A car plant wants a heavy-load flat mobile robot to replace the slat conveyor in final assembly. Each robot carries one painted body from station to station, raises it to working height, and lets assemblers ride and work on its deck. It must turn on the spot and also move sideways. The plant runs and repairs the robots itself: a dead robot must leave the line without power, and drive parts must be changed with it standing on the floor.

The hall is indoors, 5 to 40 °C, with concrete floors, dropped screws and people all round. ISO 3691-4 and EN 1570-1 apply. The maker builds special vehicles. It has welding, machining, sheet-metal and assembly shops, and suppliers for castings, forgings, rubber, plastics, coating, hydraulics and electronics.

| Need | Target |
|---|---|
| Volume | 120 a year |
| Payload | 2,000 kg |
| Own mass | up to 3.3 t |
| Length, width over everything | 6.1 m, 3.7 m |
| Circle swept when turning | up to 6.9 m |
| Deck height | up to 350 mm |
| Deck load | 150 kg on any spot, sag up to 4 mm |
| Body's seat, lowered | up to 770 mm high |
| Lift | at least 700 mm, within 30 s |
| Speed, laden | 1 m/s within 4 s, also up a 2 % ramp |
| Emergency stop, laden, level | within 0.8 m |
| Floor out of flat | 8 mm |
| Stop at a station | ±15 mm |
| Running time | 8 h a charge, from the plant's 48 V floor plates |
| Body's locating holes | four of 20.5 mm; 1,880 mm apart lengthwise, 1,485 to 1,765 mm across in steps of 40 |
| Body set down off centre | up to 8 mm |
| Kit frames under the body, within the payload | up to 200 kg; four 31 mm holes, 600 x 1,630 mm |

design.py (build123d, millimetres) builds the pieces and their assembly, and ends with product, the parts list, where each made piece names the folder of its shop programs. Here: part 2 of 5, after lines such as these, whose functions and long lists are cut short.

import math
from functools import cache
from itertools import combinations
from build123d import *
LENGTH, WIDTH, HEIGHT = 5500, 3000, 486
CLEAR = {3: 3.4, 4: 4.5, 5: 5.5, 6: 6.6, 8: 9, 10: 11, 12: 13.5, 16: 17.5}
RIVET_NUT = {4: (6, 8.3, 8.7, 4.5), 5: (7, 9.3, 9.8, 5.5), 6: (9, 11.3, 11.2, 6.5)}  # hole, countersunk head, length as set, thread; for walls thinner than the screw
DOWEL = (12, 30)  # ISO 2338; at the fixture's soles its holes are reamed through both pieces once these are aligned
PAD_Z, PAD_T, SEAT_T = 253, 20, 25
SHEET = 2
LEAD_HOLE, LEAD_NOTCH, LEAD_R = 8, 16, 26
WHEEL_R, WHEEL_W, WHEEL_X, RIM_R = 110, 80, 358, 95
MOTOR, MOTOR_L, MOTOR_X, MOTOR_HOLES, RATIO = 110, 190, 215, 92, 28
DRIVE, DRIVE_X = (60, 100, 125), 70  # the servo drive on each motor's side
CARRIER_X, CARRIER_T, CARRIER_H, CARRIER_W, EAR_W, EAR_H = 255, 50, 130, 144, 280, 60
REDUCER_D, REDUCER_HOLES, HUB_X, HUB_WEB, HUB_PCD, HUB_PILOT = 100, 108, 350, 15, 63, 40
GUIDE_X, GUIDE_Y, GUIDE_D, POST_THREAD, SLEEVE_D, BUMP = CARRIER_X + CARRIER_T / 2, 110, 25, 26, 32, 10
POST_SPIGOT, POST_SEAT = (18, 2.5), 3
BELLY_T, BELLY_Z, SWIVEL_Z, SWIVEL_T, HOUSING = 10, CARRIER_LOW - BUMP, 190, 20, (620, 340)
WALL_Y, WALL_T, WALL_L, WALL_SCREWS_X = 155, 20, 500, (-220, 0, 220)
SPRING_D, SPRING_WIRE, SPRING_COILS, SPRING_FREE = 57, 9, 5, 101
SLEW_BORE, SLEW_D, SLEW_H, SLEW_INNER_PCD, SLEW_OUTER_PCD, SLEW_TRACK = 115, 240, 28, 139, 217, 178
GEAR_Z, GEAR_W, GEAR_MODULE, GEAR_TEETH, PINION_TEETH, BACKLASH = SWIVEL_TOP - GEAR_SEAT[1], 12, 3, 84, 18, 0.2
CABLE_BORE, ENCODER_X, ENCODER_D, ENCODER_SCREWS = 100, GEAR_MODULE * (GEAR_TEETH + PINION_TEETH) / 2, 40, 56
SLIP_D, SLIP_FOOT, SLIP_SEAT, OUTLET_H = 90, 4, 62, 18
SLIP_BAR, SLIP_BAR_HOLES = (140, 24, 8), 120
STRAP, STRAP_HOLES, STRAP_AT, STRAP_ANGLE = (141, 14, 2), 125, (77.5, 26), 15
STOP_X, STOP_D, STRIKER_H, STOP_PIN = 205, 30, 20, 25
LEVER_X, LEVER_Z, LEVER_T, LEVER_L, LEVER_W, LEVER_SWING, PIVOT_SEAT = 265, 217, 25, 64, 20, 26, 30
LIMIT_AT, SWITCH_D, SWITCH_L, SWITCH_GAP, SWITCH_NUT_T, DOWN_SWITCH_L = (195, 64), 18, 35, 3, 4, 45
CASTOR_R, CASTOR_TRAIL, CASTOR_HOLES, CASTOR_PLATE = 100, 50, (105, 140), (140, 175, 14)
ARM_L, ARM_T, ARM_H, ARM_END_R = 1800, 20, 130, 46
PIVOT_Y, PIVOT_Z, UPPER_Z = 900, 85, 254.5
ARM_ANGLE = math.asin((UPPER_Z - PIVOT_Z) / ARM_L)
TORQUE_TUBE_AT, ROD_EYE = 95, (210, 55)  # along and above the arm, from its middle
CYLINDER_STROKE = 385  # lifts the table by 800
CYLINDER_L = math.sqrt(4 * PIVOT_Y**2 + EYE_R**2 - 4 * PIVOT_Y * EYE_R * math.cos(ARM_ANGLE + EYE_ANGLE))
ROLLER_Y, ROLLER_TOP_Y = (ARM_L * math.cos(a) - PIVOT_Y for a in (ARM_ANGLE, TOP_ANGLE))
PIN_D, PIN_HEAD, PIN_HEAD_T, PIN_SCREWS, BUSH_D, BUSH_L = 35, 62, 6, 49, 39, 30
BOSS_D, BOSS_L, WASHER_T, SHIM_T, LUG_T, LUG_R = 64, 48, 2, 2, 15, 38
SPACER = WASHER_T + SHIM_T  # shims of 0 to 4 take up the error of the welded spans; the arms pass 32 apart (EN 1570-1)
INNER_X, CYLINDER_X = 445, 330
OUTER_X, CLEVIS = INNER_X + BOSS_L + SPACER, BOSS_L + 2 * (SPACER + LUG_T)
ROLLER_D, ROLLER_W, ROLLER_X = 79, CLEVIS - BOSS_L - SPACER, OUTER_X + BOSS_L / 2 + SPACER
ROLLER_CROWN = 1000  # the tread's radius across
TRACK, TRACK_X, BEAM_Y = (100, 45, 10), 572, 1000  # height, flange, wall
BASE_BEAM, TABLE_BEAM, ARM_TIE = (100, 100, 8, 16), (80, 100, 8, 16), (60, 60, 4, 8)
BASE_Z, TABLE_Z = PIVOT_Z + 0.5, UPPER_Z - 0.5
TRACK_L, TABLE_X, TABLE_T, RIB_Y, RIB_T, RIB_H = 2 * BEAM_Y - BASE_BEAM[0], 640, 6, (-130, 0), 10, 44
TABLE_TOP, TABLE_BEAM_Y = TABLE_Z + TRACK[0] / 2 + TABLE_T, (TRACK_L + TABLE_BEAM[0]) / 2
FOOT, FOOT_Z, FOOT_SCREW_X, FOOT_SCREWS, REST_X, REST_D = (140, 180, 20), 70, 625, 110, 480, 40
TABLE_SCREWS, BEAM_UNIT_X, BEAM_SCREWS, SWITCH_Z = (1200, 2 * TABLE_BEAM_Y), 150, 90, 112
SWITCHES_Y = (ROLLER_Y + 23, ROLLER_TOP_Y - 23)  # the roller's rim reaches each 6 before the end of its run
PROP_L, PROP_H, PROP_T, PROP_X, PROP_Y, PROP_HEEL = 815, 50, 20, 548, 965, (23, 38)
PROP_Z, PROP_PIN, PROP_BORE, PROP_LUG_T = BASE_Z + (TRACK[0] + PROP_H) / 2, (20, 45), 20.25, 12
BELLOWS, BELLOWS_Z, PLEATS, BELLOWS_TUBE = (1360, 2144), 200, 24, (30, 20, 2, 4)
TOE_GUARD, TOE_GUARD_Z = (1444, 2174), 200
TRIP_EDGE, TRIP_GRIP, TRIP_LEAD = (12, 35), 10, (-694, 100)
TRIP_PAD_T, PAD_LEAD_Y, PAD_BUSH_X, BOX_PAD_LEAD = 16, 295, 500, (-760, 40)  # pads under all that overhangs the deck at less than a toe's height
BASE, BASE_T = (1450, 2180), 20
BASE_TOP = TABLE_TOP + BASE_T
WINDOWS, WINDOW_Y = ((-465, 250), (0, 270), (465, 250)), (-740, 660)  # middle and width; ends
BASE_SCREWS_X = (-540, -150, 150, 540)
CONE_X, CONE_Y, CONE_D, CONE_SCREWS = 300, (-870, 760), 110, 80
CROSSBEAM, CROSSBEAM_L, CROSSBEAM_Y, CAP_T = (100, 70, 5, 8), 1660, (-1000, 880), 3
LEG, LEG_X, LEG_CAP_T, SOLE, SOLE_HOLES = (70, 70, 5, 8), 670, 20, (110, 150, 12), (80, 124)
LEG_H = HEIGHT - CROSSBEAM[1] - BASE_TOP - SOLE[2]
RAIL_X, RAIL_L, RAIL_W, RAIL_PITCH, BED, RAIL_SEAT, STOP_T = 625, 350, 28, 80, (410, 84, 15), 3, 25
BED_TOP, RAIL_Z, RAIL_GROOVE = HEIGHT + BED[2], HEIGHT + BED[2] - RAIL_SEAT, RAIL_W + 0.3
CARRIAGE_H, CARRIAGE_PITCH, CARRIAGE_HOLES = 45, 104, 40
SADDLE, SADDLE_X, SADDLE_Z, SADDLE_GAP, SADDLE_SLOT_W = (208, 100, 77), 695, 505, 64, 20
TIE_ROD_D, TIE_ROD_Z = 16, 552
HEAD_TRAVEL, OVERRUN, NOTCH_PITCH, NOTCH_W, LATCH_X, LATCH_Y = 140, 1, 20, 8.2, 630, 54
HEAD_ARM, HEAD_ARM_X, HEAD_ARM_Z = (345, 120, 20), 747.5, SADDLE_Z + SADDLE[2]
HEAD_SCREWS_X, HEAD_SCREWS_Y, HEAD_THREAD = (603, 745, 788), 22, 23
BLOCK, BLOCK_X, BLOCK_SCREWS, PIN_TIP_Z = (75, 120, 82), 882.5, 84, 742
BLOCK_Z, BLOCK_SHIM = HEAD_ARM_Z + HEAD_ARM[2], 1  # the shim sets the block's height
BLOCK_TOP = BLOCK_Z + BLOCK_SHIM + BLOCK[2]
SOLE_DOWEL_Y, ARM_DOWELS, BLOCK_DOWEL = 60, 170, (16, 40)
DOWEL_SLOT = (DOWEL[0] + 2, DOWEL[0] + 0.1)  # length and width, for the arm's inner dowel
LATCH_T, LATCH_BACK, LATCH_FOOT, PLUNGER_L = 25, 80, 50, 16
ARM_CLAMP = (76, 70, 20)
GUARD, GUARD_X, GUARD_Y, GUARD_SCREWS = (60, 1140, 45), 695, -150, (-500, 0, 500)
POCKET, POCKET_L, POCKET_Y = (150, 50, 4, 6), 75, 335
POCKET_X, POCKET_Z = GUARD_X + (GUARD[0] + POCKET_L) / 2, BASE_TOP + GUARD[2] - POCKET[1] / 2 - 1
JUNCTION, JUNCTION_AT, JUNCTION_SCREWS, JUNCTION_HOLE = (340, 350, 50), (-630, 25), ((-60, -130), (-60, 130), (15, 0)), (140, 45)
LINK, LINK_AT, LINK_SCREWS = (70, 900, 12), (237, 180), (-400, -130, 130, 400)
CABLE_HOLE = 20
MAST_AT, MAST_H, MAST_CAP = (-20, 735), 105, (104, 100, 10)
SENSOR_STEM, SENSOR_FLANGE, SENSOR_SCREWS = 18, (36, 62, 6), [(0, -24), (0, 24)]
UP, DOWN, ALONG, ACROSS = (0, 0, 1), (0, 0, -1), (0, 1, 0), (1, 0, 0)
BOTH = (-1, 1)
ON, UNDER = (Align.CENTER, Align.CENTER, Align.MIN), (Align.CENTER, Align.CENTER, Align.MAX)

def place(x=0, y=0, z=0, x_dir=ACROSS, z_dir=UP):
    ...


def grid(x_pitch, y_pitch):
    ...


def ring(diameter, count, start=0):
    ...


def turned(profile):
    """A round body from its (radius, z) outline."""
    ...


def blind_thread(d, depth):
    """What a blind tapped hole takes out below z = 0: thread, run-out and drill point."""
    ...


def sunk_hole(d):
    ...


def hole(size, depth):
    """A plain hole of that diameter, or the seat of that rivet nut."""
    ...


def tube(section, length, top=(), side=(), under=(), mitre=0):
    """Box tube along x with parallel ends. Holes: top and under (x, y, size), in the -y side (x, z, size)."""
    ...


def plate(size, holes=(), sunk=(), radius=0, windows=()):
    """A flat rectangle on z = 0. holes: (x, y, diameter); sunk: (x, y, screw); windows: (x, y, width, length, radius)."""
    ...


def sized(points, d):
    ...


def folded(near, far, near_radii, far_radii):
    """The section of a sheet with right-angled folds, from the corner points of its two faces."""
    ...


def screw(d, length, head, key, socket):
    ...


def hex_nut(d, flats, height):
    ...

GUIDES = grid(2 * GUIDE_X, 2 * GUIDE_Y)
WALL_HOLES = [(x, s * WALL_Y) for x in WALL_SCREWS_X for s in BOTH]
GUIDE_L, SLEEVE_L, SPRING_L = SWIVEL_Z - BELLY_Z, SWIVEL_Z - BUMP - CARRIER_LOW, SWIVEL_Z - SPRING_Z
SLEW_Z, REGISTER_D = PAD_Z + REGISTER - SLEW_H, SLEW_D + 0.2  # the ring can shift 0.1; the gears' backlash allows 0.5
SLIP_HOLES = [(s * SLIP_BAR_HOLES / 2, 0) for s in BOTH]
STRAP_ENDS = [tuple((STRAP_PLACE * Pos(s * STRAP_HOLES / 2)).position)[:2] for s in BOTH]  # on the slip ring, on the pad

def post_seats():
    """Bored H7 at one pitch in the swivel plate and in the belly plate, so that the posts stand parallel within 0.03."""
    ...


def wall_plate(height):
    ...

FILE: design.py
def make_housing_wall():
    """Screwed to both plates; no weld pulls the posts' seats out of line."""
    with BuildPart() as wall:
        add(wall_plate(GUIDE_L))
        with Locations(*[Pos(x, -s * GUIDE_L / 2, WALL_T / 2) * Rot(X=90 * s) for x in WALL_SCREWS_X for s in BOTH]):
            add(blind_thread(10, POST_THREAD), mode=Mode.SUBTRACT)
    return wall.part


def belly_blank(sunk=()):
    return plate((*HOUSING, BELLY_T), sunk=sunk, radius=25, windows=[(s * 125, 0, 200, 210, 25) for s in BOTH])


def make_belly_plate():
    with BuildPart() as part:
        add(belly_blank(sized(GUIDES + WALL_HOLES, 10)))
        post_seats()
    return part.part


# Greased, and 0.15 under size: pressing a sleeve in closes its bore by 0.06, which leaves 0.09 of play.
GUIDE_R, SPIGOT_R = GUIDE_D / 2 - 0.075, POST_SPIGOT[0] / 2 - 0.01
POST_END = [(SPIGOT_R - 0.5, -POST_SPIGOT[1]), (SPIGOT_R, 0.5 - POST_SPIGOT[1]), (SPIGOT_R, 0), (GUIDE_R - 0.5, 0), (GUIDE_R, 0.5)]


def make_guide_post():
    low, high = -POST_SPIGOT[1], GUIDE_L + POST_SPIGOT[1]
    with BuildPart() as post:
        add(turned([(0, low), *POST_END, *[(r, GUIDE_L - z) for r, z in POST_END[::-1]], (0, high)]))
        with Locations(Pos(Z=high), Pos(Z=low) * Rot(X=180)):
            add(blind_thread(10, POST_THREAD), mode=Mode.SUBTRACT)
    return post.part


SLIP_TOP = PAD_Z + PAD_T - SWIVEL_Z  # the slip ring's origin lies on the swivel plate's underside


def make_slip_ring_bar():
    """It spans the swivel plate's bore, and drives the slip ring's rotor."""
    return plate(SLIP_BAR, [*sized(SLIP_HOLES, CLEAR[5]), (0, 0, 6)], radius=3)


def make_slip_ring_rotor():
    """Its foot pilots in the bore and straddles the bar. One screw through its middle holds it, so the slip ring comes out upward."""
    pilot = CABLE_BORE / 2 - 0.2
    with BuildPart() as rotor:
        add(turned([(0, -SLIP_FOOT), (pilot - 1, -SLIP_FOOT), (pilot, 1 - SLIP_FOOT), (pilot, 4), (25, 4), (25, 60), (30, 60), (30, 65), (0, 65)]))
        Box(CABLE_BORE, SLIP_BAR[1] + 0.4, SLIP_FOOT, align=UNDER, mode=Mode.SUBTRACT)
        with Locations((0, 0, 65)):
            CounterBoreHole(CLEAR[6] / 2, 7, 65 - SLIP_SEAT)
    return rotor.part


def make_slip_ring_stator():
    """Its leads leave sideways from the half-round outlet, between pad and deck."""
    with BuildPart() as stator:
        add(turned([(25.05, 4.5), (SLIP_D / 2, 4.5), (SLIP_D / 2, SLIP_TOP), (0, SLIP_TOP), (0, 65.1), (30.05, 65.1), (30.05, 59.9), (25.05, 59.9)]))
        with Locations((*STRAP_ENDS[0], SLIP_TOP)):
            Hole(2.5, 16)
        with BuildSketch(Plane.XY.offset(SLIP_TOP)):
            Circle(SLIP_D / 2)
            split(bisect_by=Plane.XZ)
        extrude(amount=OUTLET_H)
        Hole(7)
    return stator.part


def make_slip_ring_strap():
    """It keeps the stator from turning, and gives to its run-out."""
    return plate(STRAP, [(s * STRAP_HOLES / 2, 0, CLEAR[5]) for s in BOTH], radius=3)


SLEEVE_PROFILE = [(SLEEVE_D / 2 - 1, 0), (SLEEVE_D / 2 + 0.035, 1), (SLEEVE_D / 2 + 0.035, EAR_H), (18.5, EAR_H), (18.5, SLEEVE_L - 1), (17.5, SLEEVE_L)]


def make_guide_sleeve():
    return turned([(GUIDE_D / 2 + 0.5, 0), *SLEEVE_PROFILE, (GUIDE_D / 2 + 0.5, SLEEVE_L), (GUIDE_D / 2, SLEEVE_L - 0.5), (GUIDE_D / 2, 0.5)])


def make_wheel_spring():
    r = SPRING_D / 2
    return turned([(r - SPRING_WIRE, 0), (r, 0), (r, SPRING_L), (r - SPRING_WIRE, SPRING_L)])


def make_wheel_carrier():
    """z is the wheel's axis, y is up."""
    low, ear = -CARRIER_H / 2, EAR_H - CARRIER_H / 2
    with BuildPart() as carrier:
        with BuildSketch() as outline:
            Rectangle(CARRIER_W, CARRIER_H)
            with Locations((0, low + EAR_H / 2)):
                Rectangle(EAR_W, EAR_H)
            fillet([v for v in outline.vertices() if abs(v.Y - ear) < 0.1 and abs(v.X) < CARRIER_W / 2 + 0.1], 9)
            Circle(REDUCER_D / 2, mode=Mode.SUBTRACT)
            with Locations(*grid(REDUCER_HOLES, REDUCER_HOLES)):
                Circle(CLEAR[8] / 2, mode=Mode.SUBTRACT)
        extrude(amount=CARRIER_T)
        chamfer(carrier.edges().filter_by(GeomType.CIRCLE).filter_by(lambda e: e.radius > 40).sort_by(Axis.Z)[0], 1)
        with Locations(*[Pos(s * GUIDE_Y, 0, CARRIER_T / 2) * Rot(X=90) for s in BOTH]):
            Hole(SLEEVE_D / 2)
    return carrier.part


# Motor, reducer and wheel lie along z, which starts at the swivel axis.
MOTOR_REAR, OUTPUT_X = MOTOR_X - MOTOR_L, 300
ROTOR_D, ROTOR_X, ROTOR_L = 56, MOTOR_REAR + 75, 90
MOTOR_PLUGS = [(85, -15, 13), (95, 25, 9)]  # x, y and radius: power; bus, torque off and brake coil
PLUG_X = DRIVE_X - 15


def make_servo_motor():
    with BuildPart() as motor:
        with BuildSketch(Plane.XY.offset(MOTOR_REAR)):
            Rectangle(MOTOR, MOTOR)
            Rectangle(MOTOR + 2, MOTOR + 2, rotation=45, mode=Mode.INTERSECT)
        extrude(amount=MOTOR_L - 12)
        with Locations((0, 0, MOTOR_X - 12)):
            add(plate((MOTOR, MOTOR, 12), sized(grid(MOTOR_HOLES, MOTOR_HOLES), CLEAR[8]), radius=4))
        with Locations((0, 0, MOTOR_X)):
            Cylinder(47.48, 4, align=ON)
            Hole(9.55, 40)
        with Locations((0, 0, ROTOR_X - 0.5)):
            Cylinder(ROTOR_D / 2 + 0.5, ROTOR_L + 1, align=ON, mode=Mode.SUBTRACT)
        with Locations((MOTOR / 2, 0, DRIVE_X)):
            Box(*DRIVE, align=(Align.MIN, Align.CENTER, Align.MIN))
        with Locations((MOTOR / 2 + DRIVE[0], 0, DRIVE_X)):
            with GridLocations(0, 14, 1, 6):
                Box(16, 8, DRIVE[2], align=ON, mode=Mode.SUBTRACT)
        for x, y, r in MOTOR_PLUGS:
            with Locations((x, y, PLUG_X)):
                Cylinder(r, DRIVE_X - PLUG_X, align=ON)
    return motor.part


def make_motor_rotor():
    r, end = ROTOR_D / 2, ROTOR_X + ROTOR_L
    with BuildPart() as rotor:
        add(turned([(0, ROTOR_X), (r, ROTOR_X), (r, end), (9.5, end), (9.5, MOTOR_X + 39), (8.5, MOTOR_X + 40), (0, MOTOR_X + 40)]))
        with Locations((9, 0, MOTOR_X + 10)):  # key, DIN 6885 6 x 6 x 28
            Box(6, 6, 28, align=ON)
    return rotor.part


def make_reducer_case():
    with BuildPart() as case:
        with Locations((0, 0, MOTOR_X)):
            add(plate((MOTOR, MOTOR, CARRIER_X - MOTOR_X - 15), radius=4))
        with Locations((0, 0, CARRIER_X - 15)):
            add(plate((CARRIER_H, CARRIER_H, 15), sized(grid(REDUCER_HOLES, REDUCER_HOLES), 8), radius=6))
        with Locations((0, 0, CARRIER_X)):
            Cylinder(REDUCER_D / 2 - 0.02, HUB_X - CARRIER_X - 8, align=ON)
        add(turned([(0, MOTOR_X), (47.5, MOTOR_X), (47.5, MOTOR_X + 5), (20.05, MOTOR_X + 5), (20.05, OUTPUT_X - 0.5), (44.05, OUTPUT_X - 0.5), (44.05, OUTPUT_X + 10.1),
                    (40.05, OUTPUT_X + 10.1), (40.05, HUB_X), (0, HUB_X)]), mode=Mode.SUBTRACT)
        with Locations(*[(x, y, MOTOR_X) for x, y in grid(MOTOR_HOLES, MOTOR_HOLES)]):
            Hole(4, 18)
    return case.part


def make_reducer_input():
    with BuildPart() as hub:
        add(turned([(9.5, MOTOR_X + 8), (20, MOTOR_X + 8), (20, OUTPUT_X + 20), (0, OUTPUT_X + 20), (0, MOTOR_X + 42), (9.5, MOTOR_X + 42)]))
        with Locations((9.3, 0, MOTOR_X)):
            Box(6, 6.02, 42, align=ON, mode=Mode.SUBTRACT)
    return hub.part


def make_reducer_output():
    with BuildPart() as flange:
        add(turned([(0, OUTPUT_X + 20.1), (20.1, OUTPUT_X + 20.1), (20.1, OUTPUT_X), (44, OUTPUT_X), (44, OUTPUT_X + 10), (40, OUTPUT_X + 10), (40, HUB_X), (HUB_PILOT / 2 - 0.02, HUB_X), (HUB_PILOT / 2 - 0.02, HUB_X + 7), (HUB_PILOT / 2 - 1, HUB_X + 8), (0, HUB_X + 8)]))
        with Locations(*[(x, y, HUB_X) for x, y in ring(HUB_PCD, 8)]):
            Hole(4, 18)
    return flange.part


# The hub's origin is the face that seats on the reducer.
HUB_IN, HUB_OUT = WHEEL_X - WHEEL_W / 2 - HUB_X, WHEEL_X + WHEEL_W / 2 - HUB_X
HUB_INNER = [(RIM_R - 9, HUB_IN), (RIM_R - 10, HUB_IN + 1), (RIM_R - 10, -4), (RIM_R - 14, 0), (HUB_PILOT / 2 + 1, 0), (HUB_PILOT / 2, 1)]
HUB_OUTER = [(RIM_R - 9, HUB_OUT), (RIM_R - 10, HUB_OUT - 1), (RIM_R - 10, HUB_WEB + 4), (RIM_R - 14, HUB_WEB), (HUB_PILOT / 2, HUB_WEB)]


def make_wheel_hub():
    with BuildPart() as hub:
        add(turned([*HUB_INNER, *HUB_OUTER[::-1], (RIM_R, HUB_OUT), (RIM_R, HUB_IN)]))
        with Locations(*ring(HUB_PCD, 8)):
            Hole(CLEAR[8] / 2)
    return hub.part


def make_tyre():
    with BuildPart() as tyre:
        add(turned([(RIM_R, HUB_IN), (WHEEL_R, HUB_IN + 2), (WHEEL_R, HUB_OUT - 2), (RIM_R, HUB_OUT)]))
        fillet(tyre.edges().filter_by(GeomType.CIRCLE).group_by(SortBy.RADIUS)[-1], 5)
    return tyre.part


def make_slewing_outer_ring():
    p, c = SLEW_TRACK / 2 + 0.25, SLEW_H / 2
    with BuildPart() as outer:
        add(turned([(p, 0), (SLEW_D / 2, 0), (SLEW_D / 2, SLEW_H), (p, SLEW_H), (p, c + 8), (p + 8, c), (p, c - 8)]))
        with Locations(*ring(SLEW_OUTER_PCD, 12, 15)):
            Hole(4)
    return outer.part


def make_slewing_inner_ring():
    p, c = SLEW_TRACK / 2, SLEW_H / 2
    with BuildPart() as inner:
        add(turned([(SLEW_BORE / 2, 0), (p, 0), (p, c - 8), (p + 8, c), (p, c + 8), (p, SLEW_H), (SLEW_BORE / 2, SLEW_H)]))
        with Locations(*[(x, y, SLEW_H) for x, y in ring(SLEW_INNER_PCD, 12)]):
            CounterBoreHole(CLEAR[8] / 2, 7, 8.6)
    return inner.part


def gear_outline(teeth):
    """Involute teeth of 20 degrees, the first on +x."""
    pitch = GEAR_MODULE * teeth / 2
    base, root, tip = pitch * math.cos(math.radians(20)), pitch - 1.25 * GEAR_MODULE, pitch + GEAR_MODULE
    involute = lambda r: math.tan(a := math.acos(base / max(r, base))) - a
    half = lambda r: (math.pi * GEAR_MODULE / 2 - BACKLASH) / (2 * pitch) + involute(pitch) - involute(r)
    point = lambda k, side, r: (r * math.cos(a := 2 * math.pi * k / teeth + side * half(r)), r * math.sin(a))
    foot = max(base, root)
    with BuildLine(mode=Mode.PRIVATE) as tooth:
        for side in BOTH:
            ThreePointArc(*(point(0, side, r) for r in (foot, (foot + tip) / 2, tip)))
            if foot > root:
                Line(point(0, side, root), point(0, side, foot))
        RadiusArc(point(0, -1, tip), point(0, 1, tip), -tip)
        RadiusArc(point(0, 1, root), point(1, -1, root), -root)
    outline = Face(Wire([edge.rotate(Axis.Z, 360 * k / teeth) for k in range(teeth) for edge in tooth.edges()]))
    return outline if outline.normal_at().Z > 0 else -outline


GEAR_H = SLEW_Z - GEAR_Z
GEAR_HUB = [(SLEW_BORE / 2 - 1, GEAR_H + 4), (SLEW_BORE / 2 - 0.02, GEAR_H + 3), (SLEW_BORE / 2 - 0.02, GEAR_H), (SLEW_TRACK / 2 - 7, GEAR_H), (SLEW_TRACK / 2 - 7, GEAR_W)]


def make_ring_gear():
    with BuildPart() as gear:
        extrude(gear_outline(GEAR_TEETH), GEAR_W)
        add(turned([(0, GEAR_H + 4), *GEAR_HUB, (0, GEAR_W)]))
        Hole(CABLE_BORE / 2)
        with Locations(*ring(SLEW_INNER_PCD, 12)):
            Hole(CLEAR[8] / 2)
    return gear.part


PINION_H, PINION_HUB, PINION_SCREW_Z, ENCODER_SHAFT = 24, 24, 18, 8


def make_encoder_pinion():
    with BuildPart() as pinion:
        extrude(gear_outline(PINION_TEETH), GEAR_W - 1)
        Cylinder(PINION_HUB / 2, PINION_H, align=ON)
        Hole(ENCODER_SHAFT / 2)
        with Locations(Pos(PINION_HUB / 2, 0, PINION_SCREW_Z) * Rot(Y=90)):
            Hole(2, PINION_HUB / 2)
    return pinion.part


def make_set_screw():
    return screw(4, 8, [(2, 0)], 2, 2.3)


def make_swivel_encoder():
    """Its flange lies on z = 0; the case hangs through the pad."""
    with BuildPart() as encoder:
        add(plate((44, 70, 4), [(0, s * ENCODER_SCREWS / 2, CLEAR[4]) for s in BOTH], radius=8))
        with Locations((0, 0, 15)):
            Cylinder(ENCODER_D / 2 - 0.02, 50, align=UNDER)
        with Locations((0, 0, -35)):
            Hole(ENCODER_SHAFT / 2 + 0.03, 15)
    return encoder.part


def make_encoder_shaft():
    with BuildPart() as shaft:
        Cylinder(ENCODER_SHAFT / 2 - 0.01, 41, align=ON)
        with Locations((ENCODER_SHAFT / 2 + 0.5, 0, 0)):
            Box(2, ENCODER_SHAFT, PINION_H, align=ON, mode=Mode.SUBTRACT)
    return shaft.part


STRIKER_PROFILE = [(STOP_PIN / 2 - 1, -19), (STOP_PIN / 2 + 0.03, -18), (STOP_PIN / 2 + 0.03, 0), (STOP_D / 2, 0), (STOP_D / 2, STRIKER_H - 1), (STOP_D / 2 - 1, STRIKER_H)]
# The pivot's origin lies on the pad's top.
LEVER_TOP = LEVER_Z + LEVER_T + 0.5 - PAD_Z - PAD_T
PIVOT_GROOVE = (LEVER_TOP - LEVER_T - 1.8, LEVER_TOP - LEVER_T - 0.5)
CIRCLIP_D = 23.9  # DIN 471, 25 x 1.2
PIVOT_PROFILE = [(STOP_PIN / 2 - 0.5, PIVOT_GROOVE[0] - 2.5), (STOP_PIN / 2 - 0.05, PIVOT_GROOVE[0] - 2), (STOP_PIN / 2 - 0.05, LEVER_TOP), (PIVOT_SEAT / 2 - 0.5, LEVER_TOP),
                 (PIVOT_SEAT / 2 - 0.5, -PAD_T - 1), (PIVOT_SEAT / 2 + 0.03, -PAD_T + 1), (PIVOT_SEAT / 2 + 0.03, 0), (18, 0), (18, 5), (17, 6)]


def make_striker():
    return turned([(0, STRIKER_PROFILE[0][1]), *STRIKER_PROFILE, (0, STRIKER_H)])


def make_lever_pivot():
    (z0, z1), (r, _) = PIVOT_GROOVE, PIVOT_PROFILE[1]
    return turned([(0, PIVOT_PROFILE[0][1]), *PIVOT_PROFILE[:2], (r, z0), (CIRCLIP_D / 2, z0), (CIRCLIP_D / 2, z1), (r, z1), *PIVOT_PROFILE[2:], (0, PIVOT_PROFILE[-1][1])])


def make_stop_lever():
    """Swings aside against a block, so that the module reaches a full half turn each way before it stops."""
    with BuildPart() as lever:
        with BuildSketch():
            SlotCenterPoint((-LEVER_L / 2, 0), (0, 0), LEVER_W)
            Circle(23)
            Circle(STOP_PIN / 2, mode=Mode.SUBTRACT)
        extrude(amount=LEVER_T)
    return lever.part


def make_lever_circlip():
    with BuildPart() as clip:
        Cylinder(15.5, 1.2, align=ON)
        Hole(CIRCLIP_D / 2)
        with Locations((0, 13.5)):
            Box(2, 8, 4, mode=Mode.SUBTRACT)
    return clip.part


def inductive_switch(length):
    """The sensing face lies on z = 0; the gap is set on the thread and locked by a nut."""
    with BuildPart() as switch:
        Cylinder(SWITCH_D / 2, length, align=ON)
        chamfer(switch.edges().filter_by(GeomType.CIRCLE), 0.5)
    return switch.part


def make_limit_switch():
    return inductive_switch(SWITCH_L)


def make_down_switch():
    return inductive_switch(DOWN_SWITCH_L)


def make_castor_plate():
    with BuildPart() as part:
        with Locations((0, 0, PAD_Z - CASTOR_PLATE[2])):
            add(plate(CASTOR_PLATE, sized(grid(*CASTOR_HOLES), 14), radius=12))
            add(turned([(0, 0), (0, -22), (45, -22), (45, -14), (38, -14), (38, 0)]))
    return part.part


def make_castor_fork():
    top = PAD_Z - CASTOR_PLATE[2] - 0.5
    with BuildPart() as fork:
        add(turned([(0, top - 32), (66, top - 32), (66, top), (38.05, top), (38.05, top - 13.4), (45.05, top - 13.4), (45.05, top - 21.6), (0, top - 21.6)]))
        with BuildSketch(Plane.YZ.offset(-66)):
            with Locations((CASTOR_TRAIL, CASTOR_R)):
                Circle(28)
            with Locations((0, top - 28)):
                Rectangle(110, 10)
            make_hull()
        extrude(amount=132)
        with Locations((0, 0, top - 32)):
            Box(112, 400, 300, align=UNDER, mode=Mode.SUBTRACT)
        with Locations((0, 0, top - 21.6)):
            Cylinder(45.05, 8, align=ON, mode=Mode.SUBTRACT)
        with Locations(Pos(0, CASTOR_TRAIL, CASTOR_R) * Rot(Y=90)):
            Cylinder(12.5, 140)
    return fork.part


def twin_wheel(radius, width, gap, bore, hub):
    """Two wheels on one sleeve, about z."""
    half = [(hub, gap / 2), (radius - 4, gap / 2), (radius, gap / 2 + 4), (radius, width / 2 - 4), (radius - 4, width / 2), (radius - 18, width / 2), (radius - 22, width / 2 - 6), (24, width / 2 - 6), (22, width / 2), (bore, width / 2)]
    return turned([*half, *[(r, -z) for r, z in half[::-1]]])


def make_castor_wheel():
    return twin_wheel(CASTOR_R, 110, 10, 12.55, 30)


# ---------------------------------------------------------------- Scissor lift

CENTRE = ((ROLLER_Y - PIVOT_Y) / 2, (PIVOT_Z + UPPER_Z) / 2)
INNER_ARM = place(0, *CENTRE, (0, math.cos(ARM_ANGLE), math.sin(ARM_ANGLE)), ACROSS)  # x along the arm, z across the robot
OUTER_ARM = place(0, *CENTRE, (0, math.cos(ARM_ANGLE), -math.sin(ARM_ANGLE)), ACROSS)
ANCHOR, EYE = Vector(0, PIVOT_Y, PIVOT_Z), (INNER_ARM * Pos(*ROD_EYE)).position
CYLINDER_WAY = (EYE - ANCHOR).normalized()
CYLINDER_BORE, CYLINDER_ROD, CYLINDER_BAR, PORT, PORT_R, PISTON = 80, 45, 160, (90, 0, 60), 14, (85, 145)
LUG_REACH = BEAM_Y - BASE_BEAM[0] / 2 - PIVOT_Y
PIN_HOLES = [(0, s * PIN_SCREWS / 2) for s in BOTH]
LONG_BOSS_L = 2 * BOSS_L + SPACER
ARM_WAIST = 250  # the arm tapers from here to its ends
ARM_TAPER = math.atan2(ARM_H / 2 - ARM_END_R, ARM_L / 2 - ARM_WAIST)
JUNCTION_HOLES = [JUNCTION_HOLE, (JUNCTION_HOLE[0], JUNCTION_HOLE[1] + 60)]
TABLE_CABLE_HOLES = [*((JUNCTION_AT[0] + x, JUNCTION_AT[1] + y) for x, y in JUNCTION_HOLES), MAST_AT, (PAD_BUSH_X, PAD_LEAD_Y)]
BASE_SCREWS = [(x, s * TABLE_SCREWS[1] / 2) for x in BASE_SCREWS_X for s in BOTH]


def track(tapped=()):
    """A hot-rolled guide channel with parallel flanges, in which the roller has 1 of play. No weld lies between the flanges and the web."""
    height, flange, wall = TRACK
    with BuildPart() as channel:
        Box(TRACK_L, height, flange, align=ON)
        with Locations((0, 0, wall)):
            Box(TRACK_L, height - 2 * wall, flange, align=ON, mode=Mode.SUBTRACT)
        for x, y in tapped:
            with Locations((x, y)):
                Hole(SWITCH_D / 2)
    return channel.part


def make_track():
    return track()


def make_switch_track():
    return track([(y, SWITCH_Z - BASE_Z) for y in SWITCHES_Y])


def make_base_beam():
    return tube(BASE_BEAM, 2 * (TRACK_X + FOOT[0]), top=[(s * BEAM_SCREWS / 2 - BEAM_UNIT_X, 0, 5) for s in BOTH])


def make_base_foot():
    return plate(FOOT, [(FOOT_SCREW_X - TRACK_X - FOOT[0] / 2, s * FOOT_SCREWS / 2, CLEAR[16]) for s in BOTH])


def make_rest_post():
    with BuildPart() as post:
        Cylinder(REST_D / 2, TABLE_Z - BASE_Z - TRACK[0], align=ON)
    return post.part


PROP_SWING = round(math.degrees(math.acos(-PROP_H / 2 / math.hypot(*PROP_HEEL)) - math.atan2(*PROP_HEEL)), 1)


def make_service_prop():
    """It lies on a base track. A hook in its slot draws it up from the deck, till the heel stops it 3 degrees past upright, under the raised table's beam."""
    h, (r, heel), tip = PROP_H / 2, PROP_HEEL, 15
    with BuildPart() as prop:
        with BuildSketch():
            Polygon((0, -r), (40, -h), (PROP_L - 100, -h), (PROP_L, -tip), (PROP_L, tip), (PROP_L - 100, h), (15, h), (-5, heel), (-r, heel), (-r, 0), align=None)
            Circle(r)
            with Locations((PROP_L, 0)):
                Circle(tip)
            with Locations((PROP_L - 160, 0)):
                SlotOverall(90, 20, mode=Mode.SUBTRACT)
        extrude(amount=PROP_T)
        Hole(PROP_BORE / 2)
    return prop.part


def make_prop_lug():
    r, foot = PROP_PIN[0], -PROP_H / 2
    with BuildPart() as part:
        with BuildSketch():
            Polygon((-55, foot), (0, foot), (0, r), (-25, r), (-55, foot + 10), align=None)
            Circle(r)
            Circle(PROP_PIN[0] / 2, mode=Mode.SUBTRACT)
        extrude(amount=PROP_LUG_T)
    return part.part


BELLOWS_X, BELLOWS_Y = ((size - BELLOWS_TUBE[0]) / 2 for size in BELLOWS)
BELLOWS_POST_H, BELLOWS_H = BELLOWS_Z - BELLOWS_TUBE[1] - BASE_Z - BASE_BEAM[1] / 2, TABLE_TOP - TABLE_T - BELLOWS_Z


def make_bellows_post():
    return tube(BELLOWS_TUBE, BELLOWS_POST_H)


def make_bellows_side_tube():
    return tube(BELLOWS_TUBE, BELLOWS[1])


def make_bellows_end_tube():
    return tube(BELLOWS_TUBE, BELLOWS[0] - 2 * BELLOWS_TUBE[0])


def make_bellows():
    """Folded, between two flat frames."""
    deep, frame_t, cloth = BELLOWS_TUBE[0], 2, 8  # the cloth's width in a level cut
    step = (BELLOWS_H - 2 * frame_t) / (2 * PLEATS)
    with BuildPart() as bellows:
        for inset, mode in ((0, Mode.ADD), (cloth, Mode.SUBTRACT)):
            for k in range(2 * PLEATS + 1):
                with BuildSketch(Plane.XY.offset(frame_t + k * step)):
                    Rectangle(*(size - 2 * inset - 2 * (deep - cloth) * (k % 2) for size in BELLOWS))
            loft(ruled=True, mode=mode)
        with BuildSketch(Plane.XY, Plane.XY.offset(BELLOWS_H - frame_t)):
            Rectangle(*BELLOWS)
            Rectangle(*(size - 2 * deep for size in BELLOWS), mode=Mode.SUBTRACT)
        extrude(amount=frame_t)
    return bellows.part


def lug(outline, eye):
    with BuildPart() as part:
        with BuildSketch():
            Polygon(*outline, align=None)
            with Locations(eye):
                Circle(LUG_R)
                Circle(PIN_D / 2, mode=Mode.SUBTRACT)
                with Locations(*PIN_HOLES):
                    Circle(3, mode=Mode.SUBTRACT)
        extrude(amount=LUG_T)
    return part.part


def make_lug():
    return lug([(-LUG_REACH, -LUG_R), (0, -LUG_R), (0, LUG_R), (-LUG_REACH, LUG_R)], (0, 0))


def make_rod_lug():
    """About the rod's pin; it hooks over the torque tube."""
    face, top = TORQUE_TUBE_AT + BASE_BEAM[0] / 2 - ROD_EYE[0], BASE_BEAM[1] / 2 - ROD_EYE[1]
    return lug([(face, top - 90), (face + 20, top - 90), (25, -25), (0, LUG_R), (face - 30, LUG_R), (face - 85, top + 12), (face - 85, top), (face, top)], (0, 0))


def make_scissor_arm():
    with BuildPart() as arm:
        with BuildSketch():
            half = [(-ARM_L / 2, ARM_END_R), (-ARM_WAIST, ARM_H / 2), (ARM_WAIST, ARM_H / 2), (ARM_L / 2, ARM_END_R)]
            Polygon(*[(x, -y) for x, y in half], *half[::-1], align=None)
            with GridLocations(ARM_L, 0, 2, 1):
                Circle(ARM_END_R)
            with GridLocations(ARM_L / 2, 0, 3, 1):
                Circle(BOSS_D / 2 + 0.15, mode=Mode.SUBTRACT)
        extrude(amount=ARM_T)
    return arm.part


def boss(bore, length, tapped):
    r = BOSS_D / 2
    with BuildPart() as part:
        add(turned([(bore / 2 + 1, 0), (r - 1, 0), (r, 1), (r, length - 1), (r - 1, length), (bore / 2, length), (bore / 2, 1)]))
        if tapped:
            with Locations(*[Pos(x, y) * Rot(X=180) for x, y in PIN_HOLES]):
                add(blind_thread(6, 14), mode=Mode.SUBTRACT)
    return part.part


def make_bush_boss():
    return boss(BUSH_D, BOSS_L, False)


def make_pin_boss():
    return boss(PIN_D, BOSS_L, True)


def make_roller_boss():
    return boss(PIN_D, LONG_BOSS_L, True)


def make_pivot_bush():
    """It is sold oversize and takes this size from its H7 seat."""
    return turned([(PIN_D / 2, 0), (BUSH_D / 2 - 0.4, 0), (BUSH_D / 2, 1), (BUSH_D / 2, BUSH_L - 1), (BUSH_D / 2 - 0.4, BUSH_L), (PIN_D / 2, BUSH_L)])


def make_thrust_washer():
    return turned([(PIN_D / 2 + 0.2, 0), (26, 0), (26, WASHER_T), (PIN_D / 2 + 0.2, WASHER_T)])


def make_shim_pack():
    """Picked to leave 0.2 of end play."""
    return turned([(PIN_D / 2 + 0.1, 0), (22.5, 0), (22.5, SHIM_T - 0.2), (PIN_D / 2 + 0.1, SHIM_T - 0.2)])


def pin_profile(length):
    """From the tip to the head, whose underside lies on z = 0."""
    r = PIN_D / 2 - 0.025
    return [(r - 1.5, length), (r, length - 1.5), (r, 0), (PIN_HEAD / 2, 0), (PIN_HEAD / 2, 1 - PIN_HEAD_T), (PIN_HEAD / 2 - 1, -PIN_HEAD_T)]


def flanged_pin(length):
    with BuildPart() as pin:
        add(turned([(0, length), *pin_profile(length), (0, -PIN_HEAD_T)]))
        with Locations(*PIN_HOLES):
            Hole(CLEAR[6] / 2)
    return pin.part


ROLLER_PIN_L = CLEVIS + LONG_BOSS_L - BOSS_L


def make_pivot_pin():
    return flanged_pin(CLEVIS)


def make_centre_pin():
    return flanged_pin(LONG_BOSS_L)


def make_roller_pin():
    return flanged_pin(ROLLER_PIN_L)


TREAD_R = ROLLER_D / 2 - (ROLLER_W / 2 - 1) ** 2 / (2 * ROLLER_CROWN)  # at the edges of the crown

def make_track_roller():
    """It runs on a bush, shut in between the arm's thrust washer and the track's web, and comes out when its pin is drawn.
    Its crown takes the half degree by which the laden arm tilts it."""
    bore = BUSH_D / 2
    with BuildPart() as roller:
        with BuildSketch(Plane.XZ):
            with BuildLine():
                Polyline((TREAD_R, ROLLER_W - 1), (TREAD_R - 1, ROLLER_W), (bore, ROLLER_W), (bore, 1), (bore + 1, 0), (TREAD_R - 1, 0), (TREAD_R, 1))
                ThreePointArc((TREAD_R, 1), (ROLLER_D / 2, ROLLER_W / 2), (TREAD_R, ROLLER_W - 1))
            make_face()
        revolve(axis=Axis.Z)
    return roller.part


def make_torque_tube():
    return tube(BASE_BEAM, 2 * INNER_X - ARM_T)


def make_inner_tie():
    return tube(ARM_TIE, 2 * INNER_X - ARM_T)


def make_outer_tie():
    return tube(ARM_TIE, 2 * OUTER_X - ARM_T)


def cylinder_eye(x, way):
    with BuildPart(mode=Mode.PRIVATE) as eye:
        with BuildSketch(Plane.XZ):
            with Locations((x + way * 23, 0)):
                Rectangle(46, 56)
            with Locations((x, 0)):
                Circle(35)
                Circle(PIN_D / 2 + 0.03, mode=Mode.SUBTRACT)
        extrude(amount=CLEVIS / 2 - LUG_T - 0.5, both=True)
    return eye.part


def make_cylinder_barrel():
    """The rear pin lies along y, the rod points to +x; the port carries a hose-burst valve and a banjo elbow, G 1/2.
    The piston meets the gland at full height, so the pump's spare force never reaches the arms."""
    front, r = CYLINDER_L - 110, CYLINDER_BORE / 2
    with BuildPart() as barrel:
        with Locations(PORT):
            Cylinder(PORT_R, 34)
        with Locations(Rot(Y=90)):
            add(turned([(0, 45), (47.5, 45), (47.5, front), (CYLINDER_ROD / 2 + 0.05, front), (CYLINDER_ROD / 2 + 0.05, PISTON[1] + CYLINDER_STROKE), (r, PISTON[1] + CYLINDER_STROKE), (r, PISTON[0] - 5), (0, PISTON[0] - 5)]))
        add(cylinder_eye(0, 1))
    return barrel.part


def make_cylinder_rod():
    r = CYLINDER_BORE / 2 - 0.05
    with BuildPart() as rod:
        with Locations(Rot(Y=90)):
            add(turned([(0, PISTON[0]), (r, PISTON[0]), (r, PISTON[1]), (CYLINDER_ROD / 2, PISTON[1]), (CYLINDER_ROD / 2, CYLINDER_L - 44), (0, CYLINDER_L - 44)]))
        add(cylinder_eye(CYLINDER_L, -1))
    return rod.part


def make_table_beam():
    return tube(TABLE_BEAM, 2 * TABLE_X, top=[*((x, 0, 8) for x in BASE_SCREWS_X), *((s * TABLE_SCREWS[0] / 2, 0, 6) for s in BOTH)])


def make_table_rib():
    """Notched to reach under the flanges of both tracks."""
    with BuildPart() as rib:
        with BuildSketch():
            Rectangle(2 * (TRACK_X - TRACK[1]), RIB_H, align=(Align.CENTER, Align.MAX))
            with Locations((0, -TRACK[2])):
                Rectangle(2 * (TRACK_X - TRACK[2]), RIB_H - TRACK[2], align=(Align.CENTER, Align.MAX))
        extrude(amount=RIB_T)
    return rib.part


def make_table_cover():
    """Its edges are folded down as the toe guard."""
    with BuildPart() as cover:
        with Locations(Pos(Z=TABLE_T) * Rot(X=180)):
            add(pan(*TOE_GUARD, TABLE_TOP - TOE_GUARD_Z, TABLE_T, radius=1.5 * TABLE_T))
        for x, y, d in (*sized(BASE_SCREWS, CLEAR[8]), *sized(TABLE_CABLE_HOLES, CABLE_HOLE), (*TRIP_LEAD, LEAD_HOLE)):
            with Locations((x, y)):
                Hole(d / 2)
        with Locations(*[(x, y, TABLE_T) for x, y in grid(*TABLE_SCREWS)]):
            sunk_hole(6)
    return cover.part


def make_trip_edge():
    """Its slot grips the toe guard's rim; its outside is in line with the fixture's base."""
    w, h = TRIP_EDGE
    with BuildPart() as edge:
        add(plate((*BASE, h), radius=15, windows=[(0, 0, BASE[0] - 2 * w, BASE[1] - 2 * w, 15 - w)]))
        with Locations((0, 0, h - TRIP_GRIP)):
            add(plate((*TOE_GUARD, TRIP_GRIP), radius=2 * TABLE_T, windows=[(0, 0, TOE_GUARD[0] - 2 * TABLE_T, TOE_GUARD[1] - 2 * TABLE_T, TABLE_T)]), mode=Mode.SUBTRACT)
    return edge.part


# ---------------------------------------------------------------- Body fixture
# The pieces of a head lie about their own middles, with +x outward.

LEGS = [(s * LEG_X, y) for y in CROSSBEAM_Y for s in BOTH]
CONES = [(s * CONE_X, y) for y in CONE_Y for s in BOTH]
RAIL_HOLES = [RAIL_PITCH * k for k in range(-2, 3)]
STOP_HOLES = grid(RAIL_L + STOP_T, 50)
SADDLE_HOLES = [(s * CARRIAGE_PITCH / 2 + x, y) for s in BOTH for x, y in grid(CARRIAGE_HOLES, CARRIAGE_HOLES)]
HEAD_SCREWS = [(x, s * HEAD_SCREWS_Y) for x in HEAD_SCREWS_X for s in BOTH]
NOTCHES = [LATCH_X + k * NOTCH_PITCH for k in range(HEAD_TRAVEL // NOTCH_PITCH + 1)]
NOTCH_Y = LATCH_Y - 1
SADDLE_SEAT, SADDLE_SLOT, SADDLE_SINK = RAIL_Z + CARRIAGE_H - SADDLE_Z, TIE_ROD_Z + 10 - SADDLE_Z, 17
STOP_H = TIE_ROD_Z + 15 - BED_TOP
LATCH_TOP = BLOCK_Z + 1 + PLUNGER_L
MAST_HOLES = grid(SOLE_HOLES[1], SOLE_HOLES[0])
SOLE_DOWELS = [*((x, y + SOLE_DOWEL_Y) for x, y in LEGS), (MAST_AT[0] - SOLE_DOWEL_Y, MAST_AT[1])]
HEAD_DOWELS = [(SADDLE_X + s * ARM_DOWELS / 2, 0) for s in BOTH]


def make_fixture_base():
    tapped = [*((x + i, y + j, 10) for x, y in LEGS for i, j in grid(*SOLE_HOLES)), *((MAST_AT[0] + i, MAST_AT[1] + j, 10) for i, j in MAST_HOLES),
              *((x + s * CONE_SCREWS / 2, y, 6) for x, y in CONES for s in BOTH), *((GUARD_X, GUARD_Y + y, 8) for y in GUARD_SCREWS),
              *((LINK_AT[0], LINK_AT[1] + y, 10) for y in LINK_SCREWS), *((JUNCTION_AT[0] + x, JUNCTION_AT[1] + y, 6) for x, y in JUNCTION_SCREWS)]
    windows = [(x, sum(WINDOW_Y) / 2, w, WINDOW_Y[1] - WINDOW_Y[0], 20) for x, w in WINDOWS]
    return plate((*BASE, BASE_T), [*tapped, *sized(SOLE_DOWELS, DOWEL[0]), (*MAST_AT, 22), (*TRIP_LEAD, CLEAR[6])], sized(BASE_SCREWS, 8), radius=6, windows=windows)


OVERHANG_X, OVERHANG = POCKET_X + 0.5, POCKET_L - 1  # pockets and junction box overhang the base alike


def make_trip_pad(length):
    return plate((OVERHANG, length, TRIP_PAD_T), radius=4)


CONE_PROFILE = [(4, 42), (15, 30), (15, 16), (26, 16), (30, 12), (CONE_D / 2 - 2, 12), (CONE_D / 2, 10), (CONE_D / 2, 0)]


def make_locating_cone():
    with BuildPart() as cone:
        add(turned([(0, 42), *CONE_PROFILE, (0, 0)]))
        with Locations(*[(s * CONE_SCREWS / 2, 0, 12) for s in BOTH]):
            sunk_hole(6)
    return cone.part


def make_crossbeam():
    return tube(CROSSBEAM, CROSSBEAM_L - 2 * CAP_T)


def make_beam_cap():
    return plate((CROSSBEAM[0] - 2, CROSSBEAM[1] - 2, CAP_T), [(0, -22, 5)], radius=CROSSBEAM[3] - 1)


def make_front_leg():
    return tube(LEG, LEG_H)


def make_rear_leg():
    return tube(LEG, LEG_H - LEG_CAP_T)


def make_leg_cap():
    return plate((SOLE[0], CROSSBEAM[0], LEG_CAP_T), radius=4)


def make_sole():
    return plate(SOLE, [*sized(grid(*SOLE_HOLES), CLEAR[10]), (0, 0, 20), (0, SOLE_DOWEL_Y, DOWEL[0])], radius=4)


def make_rail_bed():
    """The rail's groove is milled after welding. Its floor and one side, against which the rail is pushed, are the head's datum."""
    with BuildPart() as bed:
        add(plate(BED, [*((x, 0, 8) for x in RAIL_HOLES), *sized(STOP_HOLES, 8)], radius=3))
        with Locations((0, 0, BED[2])):
            Box(BED[0], RAIL_GROOVE, RAIL_SEAT, align=UNDER, mode=Mode.SUBTRACT)
    return bed.part


def rail_section(play=0):
    w = RAIL_W / 2
    half = [(w, -play), (w, 8), (10.25, 11), (10.25, 15), (w, 18), (w, 24), (w - 2, 26 + play)]
    with BuildSketch(mode=Mode.PRIVATE) as section:
        Polygon(*[(y + play, z) for y, z in half], *[(-y - play, z) for y, z in half[::-1]], align=None)
    return section.sketch


def make_head_rail():
    with BuildPart() as rail:
        extrude(Plane.YZ * rail_section(), RAIL_L / 2, both=True)
        with Locations(*[(x, 0, 26) for x in RAIL_HOLES]):
            CounterBoreHole(CLEAR[8] / 2, 7, 12)
    return rail.part


def make_head_carriage():
    with BuildPart() as carriage:
        with Locations((0, 0, 6)):
            Box(70, 60, CARRIAGE_H - 6, align=ON)
            Box(97.4, 58, CARRIAGE_H - 8, align=ON)
        extrude(Plane.YZ * rail_section(0.05), 50, both=True, mode=Mode.SUBTRACT)
        with Locations(*[(x, y, CARRIAGE_H) for x, y in grid(CARRIAGE_HOLES, CARRIAGE_HOLES)]):
            Hole(4, 10)
    return carriage.part


def make_end_stop():
    with BuildPart() as stop:
        Box(STOP_T, BED[1] - 10, STOP_H, align=ON)
        with GridLocations(0, 2 * STOP_HOLES[-1][1], 1, 2):
            Hole(CLEAR[8] / 2)
        with Locations(Pos(Z=TIE_ROD_Z - BED_TOP) * Rot(Y=90)):
            Hole(CLEAR[6] / 2)
    return stop.part


def make_tie_rod():
    with BuildPart() as rod:
        Cylinder(TIE_ROD_D / 2, RAIL_L, align=ON)
        with Locations(Pos(Z=RAIL_L), Rot(X=180)):
            add(blind_thread(6, 14), mode=Mode.SUBTRACT)
    return rod.part


def make_saddle():
    with BuildPart() as saddle:
        Box(*SADDLE, align=ON)
        Box(SADDLE[0], SADDLE_GAP, SADDLE_SEAT, align=ON, mode=Mode.SUBTRACT)
        Box(SADDLE[0], SADDLE_SLOT_W, SADDLE_SLOT, align=ON, mode=Mode.SUBTRACT)
        with Locations(*[(x, y, SADDLE[2]) for x, y in SADDLE_HOLES]):
            CounterBoreHole(CLEAR[8] / 2, 7.5, SADDLE_SINK)
        with Locations(*[(x - SADDLE_X, y, SADDLE[2]) for x, y in HEAD_SCREWS]):
            add(blind_thread(10, HEAD_THREAD), mode=Mode.SUBTRACT)
        with Locations(*[(x - SADDLE_X, y) for x, y in HEAD_DOWELS]):
            Hole(DOWEL[0] / 2)
    return saddle.part


def head_arm_blank():
    holes = [*((x - HEAD_ARM_X, y, CLEAR[10]) for x, y in HEAD_SCREWS[2:]), *((BLOCK_X - HEAD_ARM_X, s * BLOCK_SCREWS / 2, CLEAR[10]) for s in BOTH),
             (HEAD_DOWELS[1][0] - HEAD_ARM_X, 0, DOWEL[0]), (BLOCK_X - HEAD_ARM_X, 0, BLOCK_DOWEL[0])]
    with BuildPart() as arm:
        add(plate(HEAD_ARM, holes, [(x - HEAD_ARM_X, y, 10) for x, y in HEAD_SCREWS[:2]]))
        with BuildSketch():
            with Locations(*[(x - HEAD_ARM_X, s * (NOTCH_Y + 10)) for x in NOTCHES for s in BOTH]):
                SlotCenterToCenter(20, NOTCH_W, rotation=90)
        extrude(amount=HEAD_ARM[2], mode=Mode.SUBTRACT)
    return arm.part


DOWEL_SLOT_X = HEAD_DOWELS[0][0] - HEAD_ARM_X


def make_head_arm():
    """The outer dowel locates it on the saddle. The inner one stands in a slot, and only keeps it in line."""
    with BuildPart() as arm:
        add(head_arm_blank())
        with BuildSketch():
            with Locations((DOWEL_SLOT_X, 0)):
                SlotOverall(*DOWEL_SLOT)
        extrude(amount=HEAD_ARM[2], mode=Mode.SUBTRACT)
    return arm.part


ARM_CLAMP_X = sum(HEAD_SCREWS_X[1:]) / 2


def make_arm_clamp():
    return plate(ARM_CLAMP, [(x - ARM_CLAMP_X, y, CLEAR[10]) for x, y in HEAD_SCREWS[2:]], radius=4)


PIN_SEAT = 30
BODY_PIN_H = PIN_TIP_Z - BLOCK_TOP
# The rounded point finds a 20.5 hole from 10 aside.
BODY_PIN_TOP = [(0.2, BODY_PIN_H), (1, BODY_PIN_H - 0.6), (10, BODY_PIN_H - 18), (10, 3), (16, 3), (16, 0)]
BODY_PIN_SHANK = [(7, -PIN_SEAT), (8.02, 1 - PIN_SEAT), (8.02, 0)]


def make_block_shim():
    return plate((*BLOCK[:2], BLOCK_SHIM), [(0, 0, BLOCK_DOWEL[0] + 1), *((0, s * BLOCK_SCREWS / 2, CLEAR[10]) for s in BOTH)], radius=2)


def make_support_block():
    """One reamed bore takes the body pin from above and the arm's dowel from below."""
    with BuildPart() as block:
        Box(*BLOCK, align=ON)
        Hole(BLOCK_DOWEL[0] / 2)
        with Locations(*[Pos(0, s * BLOCK_SCREWS / 2) * Rot(X=180) for s in BOTH]):
            add(blind_thread(10, HEAD_THREAD), mode=Mode.SUBTRACT)
    return block.part


def make_body_pin():
    return turned([(0, BODY_PIN_H), *BODY_PIN_TOP, *BODY_PIN_SHANK[::-1], (0, -PIN_SEAT)])


def make_latch_bracket():
    """Welded to the beam's side. x points away from the beam's middle, y is the height above the floor."""
    foot, face, edge = CROSSBEAM[0] / 2, HEAD_ARM[1] / 2 + 4, HEIGHT - CROSSBEAM[3]
    with BuildPart() as bracket:
        with BuildSketch():
            Polygon((foot, HEIGHT - LATCH_FOOT), (face, HEIGHT - LATCH_FOOT), (LATCH_BACK, edge), (LATCH_BACK, LATCH_TOP), (LATCH_Y - 15, LATCH_TOP), (LATCH_Y - 15, BLOCK_Z + 1),
                    (face, BLOCK_Z + 1), (face, edge + face - foot), (foot, edge), align=None)
        extrude(amount=LATCH_T)
        with Locations(Pos(LATCH_Y, LATCH_TOP, LATCH_T / 2) * Rot(X=90)):
            Hole(8, PLUNGER_L)
    return bracket.part


def make_plunger_body():
    with BuildPart() as body:
        Cylinder(8, PLUNGER_L, align=UNDER)
        add(hex_nut(8, 19, 6))
        Hole(4.03)
    return body.part


def make_plunger_pin():
    tip = -PLUNGER_L - 8
    return turned([(0, tip), (3.4, tip), (4, tip + 0.6), (4, 6), (7, 6), (7, 14), (11.5, 18), (11.5, 22), (8, 25), (0, 25)])


def make_side_guard():
    with BuildPart() as guard:
        Box(*GUARD, align=ON)
        with Locations(*[(0, y, GUARD[2]) for y in GUARD_SCREWS]):
            Hole(CLEAR[8] / 2)
        with Locations(*[Pos(0, s * PAD_LEAD_Y - GUARD_Y, POCKET_Z - BASE_TOP) * Rot(Y=90) for s in BOTH]):
            Hole(LEAD_HOLE / 2)
    return guard.part


def make_fork_pocket():
    return tube(POCKET, POCKET_L, under=[(0, PAD_LEAD_Y - POCKET_Y, LEAD_HOLE)])


def make_centre_link():
    return plate(LINK, [(0, y, CLEAR[10]) for y in LINK_SCREWS], radius=6)


def make_sensor_mast():
    return tube(LEG, MAST_H)


def make_mast_cap():
    return plate(MAST_CAP, [(0, 0, SENSOR_STEM + 0.5), *sized(SENSOR_SCREWS, 5)], radius=4)


def make_body_sensor():
    """A laser sensor on a rod, which looks up at the body's floor, 200 above it; its plain stem drops into the cap, and its flange lies on z = 0."""
    with BuildPart() as sensor:
        add(turned([(0, -30), (SENSOR_STEM / 2 - 1, -30), (SENSOR_STEM / 2, -29), (SENSOR_STEM / 2, 0), (15, 0), (15, 38), (13, 40), (0, 40)]))
        add(plate(SENSOR_FLANGE, sized(SENSOR_SCREWS, CLEAR[5]), radius=8))
        with Locations(Pos(Z=14) * Rot(Y=90)):
            Cylinder(6, 150, align=ON)
        with Locations((50, 0, 4)):
            add(plate((40, 20, 28), radius=3))
        with Locations((50, 0, 32)):  # its window
            Box(28, 12, 1, align=UNDER, mode=Mode.SUBTRACT)
    return sensor.part


def pan(width, length, height, t, holes=(), side_holes=None, ends=True, radius=None):
    """A sheet on z = 0 with its edges folded up; side_holes: (height, size) in the middle of the two flanges that lie along y."""
    r = radius or t

    def trough(across):
        a = across / 2
        return folded([(-a, height), (-a, 0), (a, 0), (a, height)], [(t - a, height), (t - a, t), (a - t, t), (a - t, height)], [r + t] * 2, [r] * 2)

    with BuildPart() as part:
        extrude(Plane.XZ * trough(width), length / 2 - (r + 1.5 * t) * ends, both=True)
        if ends:
            extrude(Plane.YZ * trough(length), width / 2 - r - 1.5 * t, both=True)
        for x, y, d in holes:
            with Locations((x, y, t)):
                hole(d, 2 * t)
        if side_holes:
            with Locations(*[Pos(s * width / 2, 0, side_holes[0]) * Rot(Y=90 * s) for s in BOTH]):
                hole(side_holes[1], 2 * t)
    return part.part


JUNCTION_INNER = (JUNCTION[0] - 2 * SHEET - 0.4, JUNCTION[1] - 2 * SHEET - 0.4, JUNCTION[2] - 2 * SHEET - 1)
TERMINALS_AT, TERMINALS = (80, 75), (30, 90, 28)


def make_junction_box():
    holes = [*sized(JUNCTION_SCREWS, CLEAR[6]), *sized(JUNCTION_HOLES, CABLE_HOLE), *((TERMINALS_AT[0] + x, TERMINALS_AT[1] + y, CLEAR[5]) for x, y in ears(TERMINALS)),
             *((x - JUNCTION_AT[0], y - JUNCTION_AT[1], LEAD_HOLE) for x, y in (TRIP_LEAD, BOX_PAD_LEAD))]
    return pan(*JUNCTION_INNER, SHEET, holes, (JUNCTION[2] / 2, RIVET_NUT[4]))


def make_junction_lid():
    return pan(*JUNCTION[:2], JUNCTION[2] - 2, SHEET, side_holes=(JUNCTION[2] / 2, CLEAR[4]))


# ---------------------------------------------------------------- Towing eye


def make_eye_bolt():
    with BuildPart() as bolt:
        add(turned([(0, -36), (10, -36), (12, -34), (12, 0), (25, 0), (25, 8), (5.5, 16), (0, 16)]))
        with Locations(Pos(Z=45) * Rot(X=90)):
            Torus(35, 10)
    return bolt.part


# ---------------------------------------------------------------- Trays and electrics

EAR, EAR_T, SOCKET_H, SOCKET_PITCH = 10, 4, 8, 30


def ears(size):
    """The two screws of a cased unit."""
    return [(0, s * (size[1] / 2 + EAR)) for s in BOTH]


def sockets(size, count):
    """Keyed sockets in rows on the top of a case."""
    across = max(1, min(count, int(size[0] // SOCKET_PITCH)))
    rows = math.ceil(count / across)
    return [((k % across - (across - 1) / 2) * SOCKET_PITCH, (k // across - (rows - 1) / 2) * SOCKET_PITCH, size[2] + SOCKET_H) for k in range(count)]


def cased_unit(size, count, fins=False):
    w, l, h = size
    with BuildPart() as unit:
        add(plate((min(w, 60), l + 4 * EAR, EAR_T), sized(ears(size), CLEAR[5]), radius=5))
        with BuildSketch():
            RectangleRounded(w, l, 5)
        extrude(amount=h)
        if fins:
            with Locations((0, 0, h / 2)):
                with GridLocations(w, 14, 2, int(l // 14) - 2):
                    Box(16, 8, h - 14, mode=Mode.SUBTRACT)
        for spot in sockets(size, count):
            with Locations(spot):
                Cylinder(11, SOCKET_H, align=UNDER)
    return unit.part
